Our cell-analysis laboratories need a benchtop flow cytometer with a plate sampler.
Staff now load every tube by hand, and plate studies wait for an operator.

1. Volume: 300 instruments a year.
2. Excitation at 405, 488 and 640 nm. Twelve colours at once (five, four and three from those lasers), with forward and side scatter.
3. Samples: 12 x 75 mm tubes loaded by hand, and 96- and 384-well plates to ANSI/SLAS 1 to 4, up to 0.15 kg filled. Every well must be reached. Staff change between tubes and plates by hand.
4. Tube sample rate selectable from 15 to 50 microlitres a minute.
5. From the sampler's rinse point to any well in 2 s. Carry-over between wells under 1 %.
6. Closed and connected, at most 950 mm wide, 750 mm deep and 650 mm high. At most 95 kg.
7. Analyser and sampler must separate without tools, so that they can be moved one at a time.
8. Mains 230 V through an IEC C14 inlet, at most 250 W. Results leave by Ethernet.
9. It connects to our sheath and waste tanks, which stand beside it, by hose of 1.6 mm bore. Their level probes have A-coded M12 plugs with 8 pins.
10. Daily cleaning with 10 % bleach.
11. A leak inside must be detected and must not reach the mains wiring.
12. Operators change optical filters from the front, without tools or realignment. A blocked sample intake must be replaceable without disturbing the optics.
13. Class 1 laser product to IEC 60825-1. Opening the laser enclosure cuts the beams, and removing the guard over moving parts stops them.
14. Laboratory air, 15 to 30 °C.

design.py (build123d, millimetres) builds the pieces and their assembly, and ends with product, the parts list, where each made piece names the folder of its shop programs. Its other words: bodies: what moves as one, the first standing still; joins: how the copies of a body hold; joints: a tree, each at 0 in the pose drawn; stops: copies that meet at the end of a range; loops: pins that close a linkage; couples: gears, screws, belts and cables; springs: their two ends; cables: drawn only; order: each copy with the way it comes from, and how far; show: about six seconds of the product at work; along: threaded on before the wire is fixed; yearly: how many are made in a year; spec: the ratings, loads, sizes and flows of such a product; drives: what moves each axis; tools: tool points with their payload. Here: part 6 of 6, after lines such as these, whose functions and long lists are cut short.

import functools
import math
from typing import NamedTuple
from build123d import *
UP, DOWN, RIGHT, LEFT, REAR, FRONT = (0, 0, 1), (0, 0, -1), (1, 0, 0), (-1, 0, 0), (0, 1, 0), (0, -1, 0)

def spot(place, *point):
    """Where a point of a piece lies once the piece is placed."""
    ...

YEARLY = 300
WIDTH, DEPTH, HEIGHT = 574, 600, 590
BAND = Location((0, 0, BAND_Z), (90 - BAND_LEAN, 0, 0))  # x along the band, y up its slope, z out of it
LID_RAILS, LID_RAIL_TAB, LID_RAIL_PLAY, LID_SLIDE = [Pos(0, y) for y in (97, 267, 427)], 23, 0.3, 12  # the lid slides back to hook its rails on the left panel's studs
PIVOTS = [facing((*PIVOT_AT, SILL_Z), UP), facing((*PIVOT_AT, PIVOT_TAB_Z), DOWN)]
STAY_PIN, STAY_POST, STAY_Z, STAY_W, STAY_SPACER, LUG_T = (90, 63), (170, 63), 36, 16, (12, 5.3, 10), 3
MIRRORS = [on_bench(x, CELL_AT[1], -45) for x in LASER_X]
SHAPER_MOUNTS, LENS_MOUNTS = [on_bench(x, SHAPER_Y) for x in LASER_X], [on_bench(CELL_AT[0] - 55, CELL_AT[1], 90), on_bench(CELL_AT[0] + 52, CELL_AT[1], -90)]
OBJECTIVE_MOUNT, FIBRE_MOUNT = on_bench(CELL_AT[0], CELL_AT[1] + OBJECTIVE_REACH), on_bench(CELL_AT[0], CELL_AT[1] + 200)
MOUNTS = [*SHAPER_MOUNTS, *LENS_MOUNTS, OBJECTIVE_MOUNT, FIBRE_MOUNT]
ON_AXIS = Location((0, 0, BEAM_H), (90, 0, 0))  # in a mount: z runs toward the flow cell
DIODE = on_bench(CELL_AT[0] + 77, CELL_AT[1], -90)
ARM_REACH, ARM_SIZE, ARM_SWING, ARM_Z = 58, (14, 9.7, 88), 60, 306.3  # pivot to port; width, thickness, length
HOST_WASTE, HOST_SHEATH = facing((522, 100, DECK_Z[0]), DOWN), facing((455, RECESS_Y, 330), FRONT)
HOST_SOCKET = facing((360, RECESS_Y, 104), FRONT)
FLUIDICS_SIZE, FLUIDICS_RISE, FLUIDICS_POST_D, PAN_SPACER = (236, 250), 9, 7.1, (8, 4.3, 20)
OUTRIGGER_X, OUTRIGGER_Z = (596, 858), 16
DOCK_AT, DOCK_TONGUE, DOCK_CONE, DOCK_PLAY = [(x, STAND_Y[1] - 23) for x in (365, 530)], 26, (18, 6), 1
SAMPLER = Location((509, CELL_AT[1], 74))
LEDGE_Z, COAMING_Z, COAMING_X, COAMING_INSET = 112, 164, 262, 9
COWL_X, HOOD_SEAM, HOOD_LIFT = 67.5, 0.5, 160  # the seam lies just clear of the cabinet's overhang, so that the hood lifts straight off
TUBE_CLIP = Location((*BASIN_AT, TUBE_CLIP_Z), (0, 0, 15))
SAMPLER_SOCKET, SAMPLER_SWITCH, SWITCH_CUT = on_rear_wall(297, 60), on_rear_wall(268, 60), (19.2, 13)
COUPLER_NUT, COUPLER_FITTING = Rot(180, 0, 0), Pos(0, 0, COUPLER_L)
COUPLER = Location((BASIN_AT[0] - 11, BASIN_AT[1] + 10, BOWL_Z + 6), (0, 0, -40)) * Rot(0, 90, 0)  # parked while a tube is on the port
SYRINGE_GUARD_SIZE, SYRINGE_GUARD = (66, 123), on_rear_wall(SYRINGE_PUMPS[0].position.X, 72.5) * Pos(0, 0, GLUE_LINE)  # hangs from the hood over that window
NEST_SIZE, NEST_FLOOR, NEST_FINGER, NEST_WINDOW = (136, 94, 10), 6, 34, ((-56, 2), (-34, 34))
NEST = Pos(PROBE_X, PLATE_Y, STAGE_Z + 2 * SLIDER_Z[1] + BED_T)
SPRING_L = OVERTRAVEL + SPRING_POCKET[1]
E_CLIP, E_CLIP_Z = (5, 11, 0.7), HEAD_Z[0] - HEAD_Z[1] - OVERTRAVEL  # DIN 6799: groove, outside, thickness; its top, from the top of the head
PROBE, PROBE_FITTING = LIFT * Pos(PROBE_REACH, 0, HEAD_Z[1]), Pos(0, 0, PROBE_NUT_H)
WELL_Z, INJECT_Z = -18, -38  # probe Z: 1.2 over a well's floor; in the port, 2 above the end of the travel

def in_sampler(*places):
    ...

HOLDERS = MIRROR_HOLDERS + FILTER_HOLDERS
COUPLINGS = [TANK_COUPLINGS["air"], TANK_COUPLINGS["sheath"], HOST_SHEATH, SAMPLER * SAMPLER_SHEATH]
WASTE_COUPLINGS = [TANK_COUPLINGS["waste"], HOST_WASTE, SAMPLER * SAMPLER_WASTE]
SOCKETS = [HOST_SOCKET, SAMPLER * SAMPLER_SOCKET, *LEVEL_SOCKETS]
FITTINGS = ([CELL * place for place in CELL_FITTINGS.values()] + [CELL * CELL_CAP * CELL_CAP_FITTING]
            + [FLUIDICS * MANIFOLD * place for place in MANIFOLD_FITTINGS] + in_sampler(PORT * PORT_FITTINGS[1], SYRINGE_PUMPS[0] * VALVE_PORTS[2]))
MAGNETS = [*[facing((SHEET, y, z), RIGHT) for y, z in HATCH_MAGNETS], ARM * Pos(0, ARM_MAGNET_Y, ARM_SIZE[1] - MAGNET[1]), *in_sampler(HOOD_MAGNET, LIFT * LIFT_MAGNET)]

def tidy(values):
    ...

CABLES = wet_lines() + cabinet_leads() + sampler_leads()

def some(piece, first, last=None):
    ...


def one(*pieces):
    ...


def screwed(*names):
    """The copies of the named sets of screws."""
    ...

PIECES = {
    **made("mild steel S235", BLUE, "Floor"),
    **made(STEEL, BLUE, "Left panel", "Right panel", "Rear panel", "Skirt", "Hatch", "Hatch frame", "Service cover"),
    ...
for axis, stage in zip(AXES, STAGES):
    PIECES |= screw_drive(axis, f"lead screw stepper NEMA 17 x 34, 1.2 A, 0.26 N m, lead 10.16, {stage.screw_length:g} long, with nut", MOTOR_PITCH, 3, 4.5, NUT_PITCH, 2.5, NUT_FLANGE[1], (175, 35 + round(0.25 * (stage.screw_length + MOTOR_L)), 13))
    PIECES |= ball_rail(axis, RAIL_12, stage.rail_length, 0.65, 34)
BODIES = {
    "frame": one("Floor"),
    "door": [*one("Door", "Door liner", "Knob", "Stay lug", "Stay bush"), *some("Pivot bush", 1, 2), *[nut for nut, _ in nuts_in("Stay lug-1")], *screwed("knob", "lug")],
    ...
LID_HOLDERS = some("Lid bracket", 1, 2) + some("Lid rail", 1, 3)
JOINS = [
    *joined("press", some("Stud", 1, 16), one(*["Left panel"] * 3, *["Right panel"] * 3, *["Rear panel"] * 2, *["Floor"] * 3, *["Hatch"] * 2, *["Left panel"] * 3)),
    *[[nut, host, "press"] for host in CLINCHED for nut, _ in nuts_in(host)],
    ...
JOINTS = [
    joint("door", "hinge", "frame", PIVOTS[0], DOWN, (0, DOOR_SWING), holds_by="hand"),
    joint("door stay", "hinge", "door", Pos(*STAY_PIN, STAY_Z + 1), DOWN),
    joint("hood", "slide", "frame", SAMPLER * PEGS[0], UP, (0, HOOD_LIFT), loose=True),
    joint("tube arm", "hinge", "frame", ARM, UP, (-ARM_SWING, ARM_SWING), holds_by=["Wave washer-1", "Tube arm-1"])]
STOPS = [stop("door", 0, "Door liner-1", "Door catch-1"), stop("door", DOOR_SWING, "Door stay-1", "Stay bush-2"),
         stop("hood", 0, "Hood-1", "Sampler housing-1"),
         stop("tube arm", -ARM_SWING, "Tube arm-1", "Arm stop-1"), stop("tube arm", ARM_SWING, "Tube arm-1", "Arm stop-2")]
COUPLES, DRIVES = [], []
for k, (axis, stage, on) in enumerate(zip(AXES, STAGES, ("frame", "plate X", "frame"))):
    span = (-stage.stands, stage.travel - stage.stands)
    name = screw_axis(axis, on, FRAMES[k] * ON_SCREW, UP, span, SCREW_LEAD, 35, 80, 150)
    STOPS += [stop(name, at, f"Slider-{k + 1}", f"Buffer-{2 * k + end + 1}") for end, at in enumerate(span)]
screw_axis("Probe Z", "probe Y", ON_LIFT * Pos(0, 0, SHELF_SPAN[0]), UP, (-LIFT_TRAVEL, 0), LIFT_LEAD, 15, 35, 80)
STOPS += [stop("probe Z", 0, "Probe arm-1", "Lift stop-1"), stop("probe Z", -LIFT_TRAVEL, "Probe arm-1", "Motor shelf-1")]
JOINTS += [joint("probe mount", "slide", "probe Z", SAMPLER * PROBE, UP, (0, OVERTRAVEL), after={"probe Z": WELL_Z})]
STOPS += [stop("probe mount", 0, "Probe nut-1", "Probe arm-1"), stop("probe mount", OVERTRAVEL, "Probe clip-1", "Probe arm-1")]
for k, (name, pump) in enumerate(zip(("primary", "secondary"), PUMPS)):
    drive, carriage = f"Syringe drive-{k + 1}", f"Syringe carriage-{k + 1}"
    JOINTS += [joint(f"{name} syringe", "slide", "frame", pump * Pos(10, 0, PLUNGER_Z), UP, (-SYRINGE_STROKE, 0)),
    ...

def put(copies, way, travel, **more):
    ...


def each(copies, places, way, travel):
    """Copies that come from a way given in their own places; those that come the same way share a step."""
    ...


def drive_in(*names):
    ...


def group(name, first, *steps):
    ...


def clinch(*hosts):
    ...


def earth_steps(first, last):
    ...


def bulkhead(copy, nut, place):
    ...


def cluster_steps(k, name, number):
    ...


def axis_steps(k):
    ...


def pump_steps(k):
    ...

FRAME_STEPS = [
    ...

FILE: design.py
    *group("centre wall", "Centre wall-1", clinch("Centre wall-1"), put(some("Board standoff", 13, 17), RIGHT, 12), put(some("Grommet", 4, 5), RIGHT, 8), put("Main board-1", LEFT, 20), drive_in("main board"),
           put("Door catch-1", LEFT, 10), drive_in("catch")),
    *put("@centre wall", UP, 20), *drive_in("centre wall"),
    *group("detector wall", "Detector wall-1", clinch("Detector wall-1"), put(some("Board standoff", 1, 12), FRONT, 12), put(some("Acquisition card", 1, 3), REAR, 20), drive_in("cards")),
    *put("@detector wall", LEFT, 40), *drive_in("detector wall", "detector side"),
    *group("recess wall", "Recess wall-1", clinch("Recess wall-1"), bulkhead("Coupling-3", "Coupling nut-3", HOST_SHEATH), bulkhead("Link socket-1", "Socket nut-1", HOST_SOCKET), put("Link plug-1", FRONT, 12)),
    *group("dock", "Dock plate-1", put(some("Dock cone", 1, 2), UP, 10), drive_in("dock")),
    *put("@recess wall", UP, 20), *put("@dock", DOWN, 10), *drive_in("recess wall", "recess side"),
    *group("base", "Stand-1", clinch("Stand-1"), put(some("Foot", 6, 9), DOWN, 10), drive_in("stand feet"), put(one("Plinth", "Outrigger cover"), UP, 45), put("Tray-1", UP, 10), drive_in("tray"),
           put("Docking spacer-1", UP, 5)),
    {"put": ["@base"], "path": [[0, 0, DOCK_CONE[1] + 2], [0, -320, 0]]},
    *put(one("Supply 24 V", "Supply 12 V"), UP, 20), *drive_in("supplies"),
    *group("manifold", "Valve manifold-1", each(some("Fitting", 5, 12), FITTINGS[4:12], UP, 8), put(some("Solenoid valve", 1, 4), UP, 10), drive_in("valves")),
    *group("fluidics", "Fluidics plate-1", clinch("Fluidics plate-1"), put([*one("Air pump", "Air tee", "Drip pump", "Sheath filter", "Waste junction", "Pressure regulator"), "@manifold"], UP, 10), drive_in("fluid units", "manifold")),
    *group("pan", "Drip pan-1", put(["Leak sensor-1", *some("Pan grommet", 1, 4)], UP, 10), put(some("Pan foot", 1, 4), DOWN, 5)),
    {"put": ["@pan"], "path": [[0, 0, FLUIDICS_RISE + 3], [0, 310, 0]]}, *put(some("Pan spacer", 1, 4), UP, 22), *put("@fluidics", UP, 20), *drive_in("fluidics"),
    *[step for n, (glass, holder) in enumerate(zip(some("Long-pass mirror", 1, 13) + some("Band-pass filter", 1, 13), HOLDERS))
      for step in group(f"holder {n + 1}", f"Filter holder-{n + 1}", each([glass], [holder], UP, 6), each([f"Holder pad-{n + 1}"], [holder], DOWN, 6))],
    *cluster_steps(0, "Long", 1), *cluster_steps(1, "Long", 2), *cluster_steps(2, "Short", 1),
    *group("skirt", "Skirt-1", clinch("Skirt-1")),
    *group("deck", "Deck-1", clinch("Deck-1"), put([*some("Grommet", 1, 3), *some("Bench post", 1, 3), *one("Small grommet", "Band stay", "Deck dam", "Sample regulator"), "@skirt"], UP, 60),
           drive_in("bench posts", "stay", "skirt", "sample regulator"),
           bulkhead("Waste coupling-2", "Coupling nut-6", HOST_WASTE)),
    *put("@deck", UP, 60), *drive_in("deck centre", "deck recess", "deck detector"),
    *group("arm post", "Arm post-1", put(some("Arm stop", 1, 2), DOWN, 12), put("Reed switch-2", FRONT, 10), drive_in("arm sensor")),
    *put("@arm post", DOWN, 10), *drive_in("arm post")]
OPTICS_STEPS = [
    *group("cell cap", "Flow cell cap-1", put("Cuvette O-ring-2", DOWN, 5), each(["Fitting-4"], FITTINGS[3:4], UP, 8)),
    *[step for k, mount in enumerate(LENS_MOUNTS) for step in group(f"lens {k}", f"Lens barrel-{k + 1}", each([f"Lens-{k + 1}"], [mount * ON_AXIS], UP, 12))],
    *[step for k, (optic, mount) in enumerate(zip([*some("Beam shaper", 1, 3), "@lens 0", "@lens 1", *one("Collection lens", "Fibre head")], MOUNTS))
      for step in group(f"mount {k}", "Fibre mount-1" if mount is FIBRE_MOUNT else f"Barrel mount-{k + 1}", each([optic], [mount * ON_AXIS], UP, 40), put(f"Set screw-{k + 1}", UP, 8))],
    *[step for k, mount in enumerate(MIRRORS) for step in group(f"mirror {k}", f"Mirror mount-{k + 1}", each([f"Steering mirror-{k + 1}"], [mount], REAR, 6))],
    *group("diode", "Scatter diode-1", each(["Neutral filter-1"], [DIODE], FRONT, 8), each(["Scatter filter-1"], [DIODE], FRONT, 6)),
    *group("bench", "Optical bench-1", put("Dowel pin-1", UP, 8), put("Flow cell body-1", UP, 70), drive_in("cell"), each(some("Fitting", 1, 3), FITTINGS[:3], UP, 8), put("Sleeve valve-1", LEFT, 10),
           put("Cuvette O-ring-1", UP, 5), put("Cuvette-1", UP, 5),
           put("@cell cap", UP, 5), drive_in("cell cap"), put([*one("Red laser", "Blue laser", "Violet laser", "Beam bar", "Reed switch", "Bench dam"), "@diode", *some("Shroud standoff", 1, 4)], UP, 12),
           put([f"@mount {k}" for k in range(7) if k != 5] + [f"@mirror {k}" for k in range(3)], UP, 40), put("@mount 5", REAR, 30), drive_in("lasers", "mirrors", "mounts", "interlock")),
    *put("@bench", UP, 100), *drive_in("bench"),
    *group("injection tube", "Ferrule-1", put("Injection tube-1", DOWN, 60), put("Tube O-ring-1", UP, 25)), *put("@injection tube", DOWN, 65),
    *group("retainer", "Retainer-1", put("Outer sleeve-1", DOWN, 40), put("Retainer O-ring-1", UP, 20), put("Tube seal-1", DOWN, 75)),
    *put("Sleeve O-ring-1", DOWN, 85), *put("@retainer", DOWN, 100), *put("Sample tube-1", DOWN, 78),
    *group("protector", "Retainer-2", put("Tube protector-1", DOWN, 40)), *put("@protector", UP, 55),
    *group("tube arm", "Tube arm-1", put(["Tube rest-1", "Magnet-5", "Thrust washer-1"], UP, 10)),
    *put("@tube arm", DOWN, 12), *put("Wave washer-1", DOWN, 5), *put("Arm pivot-1", DOWN, 24),
    *group("shroud", "Shroud-1", put("Reed actuator-1", FRONT, 10), drive_in("actuator"), put(some("Nut M3", 3, 4), REAR, 6)), *put("@shroud", UP, 65), *drive_in("shroud")]
SAMPLER_STEPS = [
    *group("port", "Wash port-1", put("Gland O-ring-1", UP, 26), put("Gland-1", UP, 24), put(["Ferrule fitting-6", "Fitting-13"], REAR, 9)),
    *group("coupler", "Sample coupler-1", each(["Finger nut-1", "Ferrule fitting-7"], [COUPLER * COUPLER_NUT, COUPLER * COUPLER_FITTING], UP, 9)),
    *group("lift drive", "Motor shelf-1", put(one("Probe Z motor", "Probe Z screw", "Probe Z nut"), DOWN, 65), drive_in("lift motor")),
    *group("probe", "Probe nut-1", put("Probe-1", DOWN, 40), put("Ferrule fitting-8", UP, 9)),
    *group("probe arm", "Probe arm-1", put("Magnet-7", REAR, 5), put("@probe", UP, 65), put("Probe spring-1", DOWN, 55), put("Probe clip-1", LEFT, 10)),
    *group("housing", "Sampler housing-1", put("Reed switch-3", UP, 10), drive_in("hood sensor"), put(some("Nut M3", 1, 2), DOWN, LEDGE_Z + 10),
           bulkhead("Coupling-4", "Coupling nut-4", COUPLINGS[3]), bulkhead("Waste coupling-3", "Coupling nut-7", WASTE_COUPLINGS[2]),
           bulkhead("Link socket-2", "Socket nut-2", SOCKETS[1]), each(["Link plug-2"], SOCKETS[1:2], UP, 12),
           each(one("Sampler switch"), in_sampler(SAMPLER_SWITCH), UP, 20),
           put(some("Hood peg", 1, 2), UP, 10), drive_in("pegs"), each(one("Tube clip"), [TUBE_CLIP], LEFT, 10)),
    *group("hood", "Hood-1", each(["Magnet-6"], MAGNETS[5:6], UP, 5), put(some("Hood lug", 1, 2), FRONT, 10), each(one("Syringe guard"), in_sampler(SYRINGE_GUARD), UP, 10)),
    *group("splash cover", "Splash cover-1", put("Cable clip-1", UP, 5)),
    *group("sampler", "Base plate-1", put(some("Sampler foot", 1, 4), DOWN, 10), drive_in("sampler feet"),
           put([*some("Housing post", 1, 4), *some("Stage standoff", 1, 5), *some("Motion standoff", 1, 4), *some("Harness standoff", 1, 2), *one("Port post", "Waste pump")], UP, 10),
           drive_in("housing posts", "stage posts", "port post", "waste pump"), put(one("Motion board", "Harness socket"), UP, 15), drive_in("motion board", "harness"),
           group("stage", "Stage deck-1", axis_steps(0), axis_steps(2), put("Saddle-1", UP, 10), drive_in("saddle"), axis_steps(1), put("Cable clip-2", DOWN, 5)),
           put("@stage", UP, 20), drive_in("stage"),
           put([*some("Syringe drive", 1, 2), *some("Syringe carriage", 1, 2)], UP, 130), drive_in("syringe drives"), pump_steps(0),
           put("@port", UP, 12), put("Set screw-8", RIGHT, 7),
           put("Probe column-1", UP, 10), drive_in("column"), put("Reed switch-4", FRONT, 10), drive_in("lift sensor"),
           put(one("Probe Z rail", "Probe Z carriage"), FRONT, 10), put(screwed("lift rail")[:2], FRONT, 9), put(screwed("lift rail")[2:], FRONT, 9, aside={"Probe Z carriage-1": [0, 0, -30]}),
           put("@lift drive", FRONT, 30), drive_in("shelf"), put("@probe arm", UP, 25), drive_in("lift nut", "probe arm"), put("Lift stop-1", REAR, 20),
           put("@splash cover", FRONT, 80), drive_in("splash cover"), put("Plate nest-1", UP, 10), drive_in("nest"),  # every lead is on the board before its cover
           put("@housing", UP, 240), drive_in("housing"), put("Harness plug-1", UP, 15), pump_steps(1), put("Cowl-1", UP, 150), put("Microplate-1", UP, 6), put("@coupler", UP, 50))]
DOCKING_STEPS = [{"put": ["@sampler"], "path": [[0, 0, 15], [0, -320, 0]]}, *drive_in("docking"), *put("@hood", UP, HOOD_LIFT)]
COVER_STEPS = [
    *group("keypad", "Keypad board-1", each([*some("Key", 1, 9), *some("Level bar", 1, 2), "Display-1"], [BAND] * 12, UP, 10)),
    *group("left panel", "Left panel-1", put("Hatch frame-1", RIGHT, 5), put("Weld nut-1", UP, 5), clinch("Left panel-1"), put(some("Magnet", 1, 4), RIGHT, 5), put(some("Stud", 1, 3) + some("Stud", 14, 16), LEFT, 12),
           each(some("Keypad standoff", 1, 7), [BAND] * 7, UP, 14), each(["@keypad"], [BAND], DOWN, 25), drive_in("keypad"), each(one("Keypad plate"), [BAND], UP, 10)),
    *put("@left panel", LEFT, 320), *drive_in("left panel", "band"), *put(some("Nut M4", 1, 3), RIGHT, 10),
    *group("right panel", "Right panel-1", clinch("Right panel-1"), put(some("Stud", 4, 6), RIGHT, 12)),
    {"put": ["@right panel"], "path": [[14, 0, 0], [0, 20, 0], [20, 0, 0]]}, *drive_in("right panel"), *put(some("Nut M4", 4, 6), LEFT, 10),
    *put("Service cover-1", RIGHT, 10), *drive_in("service cover")]
CLOSING_STEPS = [
    *group("rear panel", "Rear panel-1", clinch("Rear panel-1"), put(some("Fan", 1, 2), FRONT, 10), drive_in("fans"), put(one("Mains inlet", "Network socket") + some("Stud", 7, 8), REAR, 35), drive_in("inlet"),
           earth_steps(1, 2), bulkhead("Coupling-1", "Coupling nut-1", COUPLINGS[0]), bulkhead("Coupling-2", "Coupling nut-2", COUPLINGS[1]),
           bulkhead("Waste coupling-1", "Coupling nut-5", WASTE_COUPLINGS[0]), *[bulkhead(f"Link socket-{n}", f"Socket nut-{n}", SOCKETS[n - 1]) for n in (3, 4)]),
    *group("liner", "Door liner-1", put("Stay lug-1", REAR, 5), clinch("Stay lug-1")),
    *group("door", "Door-1", put("@liner", REAR, 30), put("Pivot bush-1", DOWN, 8), put("Pivot bush-2", UP, 8), put("Knob-1", FRONT, 10), drive_in("knob"),
           put("Door stay-1", UP, 5), put("Stay bush-1", UP, 5), drive_in("lug")),
    *put("Stay spacer-1", UP, 5), *put("@door", FRONT, 80), *each(some("Pivot pin", 1, 2), PIVOTS, DOWN, 20), *each(some("Nut M5", 1, 2), PIVOTS, DOWN, 16),
    *[{"put": [copy], "path": [[0, 0, 40], [-120, 47, 0], [-70, 0, 0]]} for copy in ("Stay bush-2", *screwed("stay post"))],
    *group("hatch", "Hatch-1", put(some("Stud", 12, 13), LEFT, 12), put("Air filter-1", RIGHT, 5)), *put("@hatch", LEFT, 15),
    {"put": some("Nut M4", 12, 13), "path": [[14, 0, 0], [0, 170, 0], [40, 0, 0], [0, 360, 0]]},
    *put("@rear panel", REAR, 40), *drive_in("rear left", "rear right", "rear centre", "rear deck"),
    *[step for copy in LID_HOLDERS for step in group(copy.lower(), copy, clinch(copy))],
    *group("lid", "Lid-1", put(some("Lid tape", 1, 3), DOWN, 5), put([f"@{copy.lower()}" for copy in LID_HOLDERS], DOWN, 15)), {"put": ["@lid"], "path": [[0, -LID_SLIDE, 0], [0, 0, 170]]}, *drive_in("lid rear", "lid side")]

product = {
    "name": "Flow cytometer with microplate sampler",
    "yearly": YEARLY,
    "pieces": PIECES,
    "bodies": BODIES,
    "joins": JOINS,
    "joints": JOINTS,
    "stops": STOPS,
    "loops": [{"between": ["door stay", "frame"], "type": "slot", "at": [*STAY_POST, STAY_Z + 1], "axis": list(DOWN), "along": list(RIGHT)}],
    "springs": [{"copy": "Probe spring-1", "from": ["probe mount", tidy(spot(SAMPLER * PROBE, 0, 0, E_CLIP_Z))], "to": ["probe Z", tidy(spot(SAMPLER * PROBE, 0, 0, E_CLIP_Z + SPRING_L))]}],
    "couples": COUPLES,
    "drives": DRIVES,
    "tools": [{"on": "Plate nest-1", "at": tidy(spot(SAMPLER * NEST, 0, 0, NEST_FLOOR)), "payload_kg": 0.15}],
    # Mains 100 to 240 V, 4 A fuse: inlet to both supplies. Earth goes to its own stud on the rear panel; the bond to the floor and each supply's wire
    #   have their own studs and tags. The coat is masked round the frame's screw holes, so that screws and pressed-in nuts bond the walls and panels to the floor.
    # 24 V, 6.5 A, from its supply to the main board: through a 2 A fuse five solenoid valves (0.08 A each), air pump (0.2 A) and drip pump (0.08 A) on MOSFET
    #   outputs, two regulators (0.08 A each) and two fans (0.13 A each); the sampler through the link cable (4 A fuse, three pins a pole).
    # 12 V, 12.5 A, from its supply to the main board, and from there each through its own fuse: three lasers (1 A each, 2 A fuse, behind the shroud's interlock relay),
    #   keypad (0.5 A, 1 A fuse) and three acquisition cards (0.6 A each, 1.5 A fuse).
    # Each card digitises its six inputs at once, 10 million times a second, on the main board's clock; forward scatter, whose gain is set from 1 to 32, triggers all three.
    # The two tanks' level probes and the drip pan's leak sensor go to the main board, which then stops the air pump and shuts the valves.
    # Sampler, 24 V through the harness plug, its own switch and the hood's relay: four stepper drivers (plate X, plate Y and probe Y 1.2 A, probe Z 0.67 A), each with
    #   a motor lead and a home input; two syringe drives with their valves (0.65 A each, RS-485); waste pump (0.17 A, MOSFET). 5 V and 3.3 V are made on each board.
    # There are no brakes or encoders. The hood's reed switch feeds the relay's coil and an interrupt input: lifting the hood cuts all drives, and the controller
    #   then holds the relay open until the user starts again, which homes every axis, probe Z first.
    # With the tube arm aside, its reed switch has the tube vented, and only then the sleeve valve opened and the drip pump run; it takes 25 microlitres a second,
    #   twice the back-drip at the highest sheath pressure. In plate mode both stay off.
    "cables": CABLES,
    "order": FRAME_STEPS + OPTICS_STEPS + COVER_STEPS + SAMPLER_STEPS + DOCKING_STEPS + CLOSING_STEPS,
    # A service run, with the hood lifted off and a magnet on its switch. Both syringes draw sheath, the secondary through the primary's bypass. The primary takes
    # 20 microlitres from a well into the probe, and at the port chases them through the secondary valve's bypass into the coupler's line; the secondary drives them on with sheath.
    "show": [{"move": {"hood": HOOD_LIFT, "tube arm": -ARM_SWING, "primary valve": 90, "secondary valve": -90}, "seconds": 0.8},
             {"move": {"plate X": 49.5, "plate Y": 25, "probe Y": 68.5, "secondary syringe": -15}, "seconds": 1.5},
             {"move": {"primary valve": 0, "secondary valve": 90}, "seconds": 0.9},
             {"move": {"probe Z": WELL_Z, "primary syringe": -15}, "seconds": 1.5},
             {"move": {"primary valve": -90}, "seconds": 0.5},
             {"move": {"primary syringe": -16.2}, "seconds": 0.4},
             {"move": {"probe Z": 0}, "seconds": 0.4},
             {"move": {"plate X": -49.5, "plate Y": -30, "probe Y": 0}, "seconds": 1.1},
             {"move": {"probe Z": INJECT_Z}, "seconds": 0.8},
             {"move": {"primary syringe": -10.5}, "seconds": 0.7},
             {"move": {"secondary valve": 0}, "seconds": 0.5},
             {"move": {"probe Z": 0, "secondary syringe": -14}, "seconds": 0.9}],
    # The mass is an estimate: about 70 kg for the cabinet and 12 kg for the sampler.
    "spec": {"grams": 82000, "volts": 230, "watts": 250, "size": [OUTRIGGER_X[1], None, HEIGHT]}}
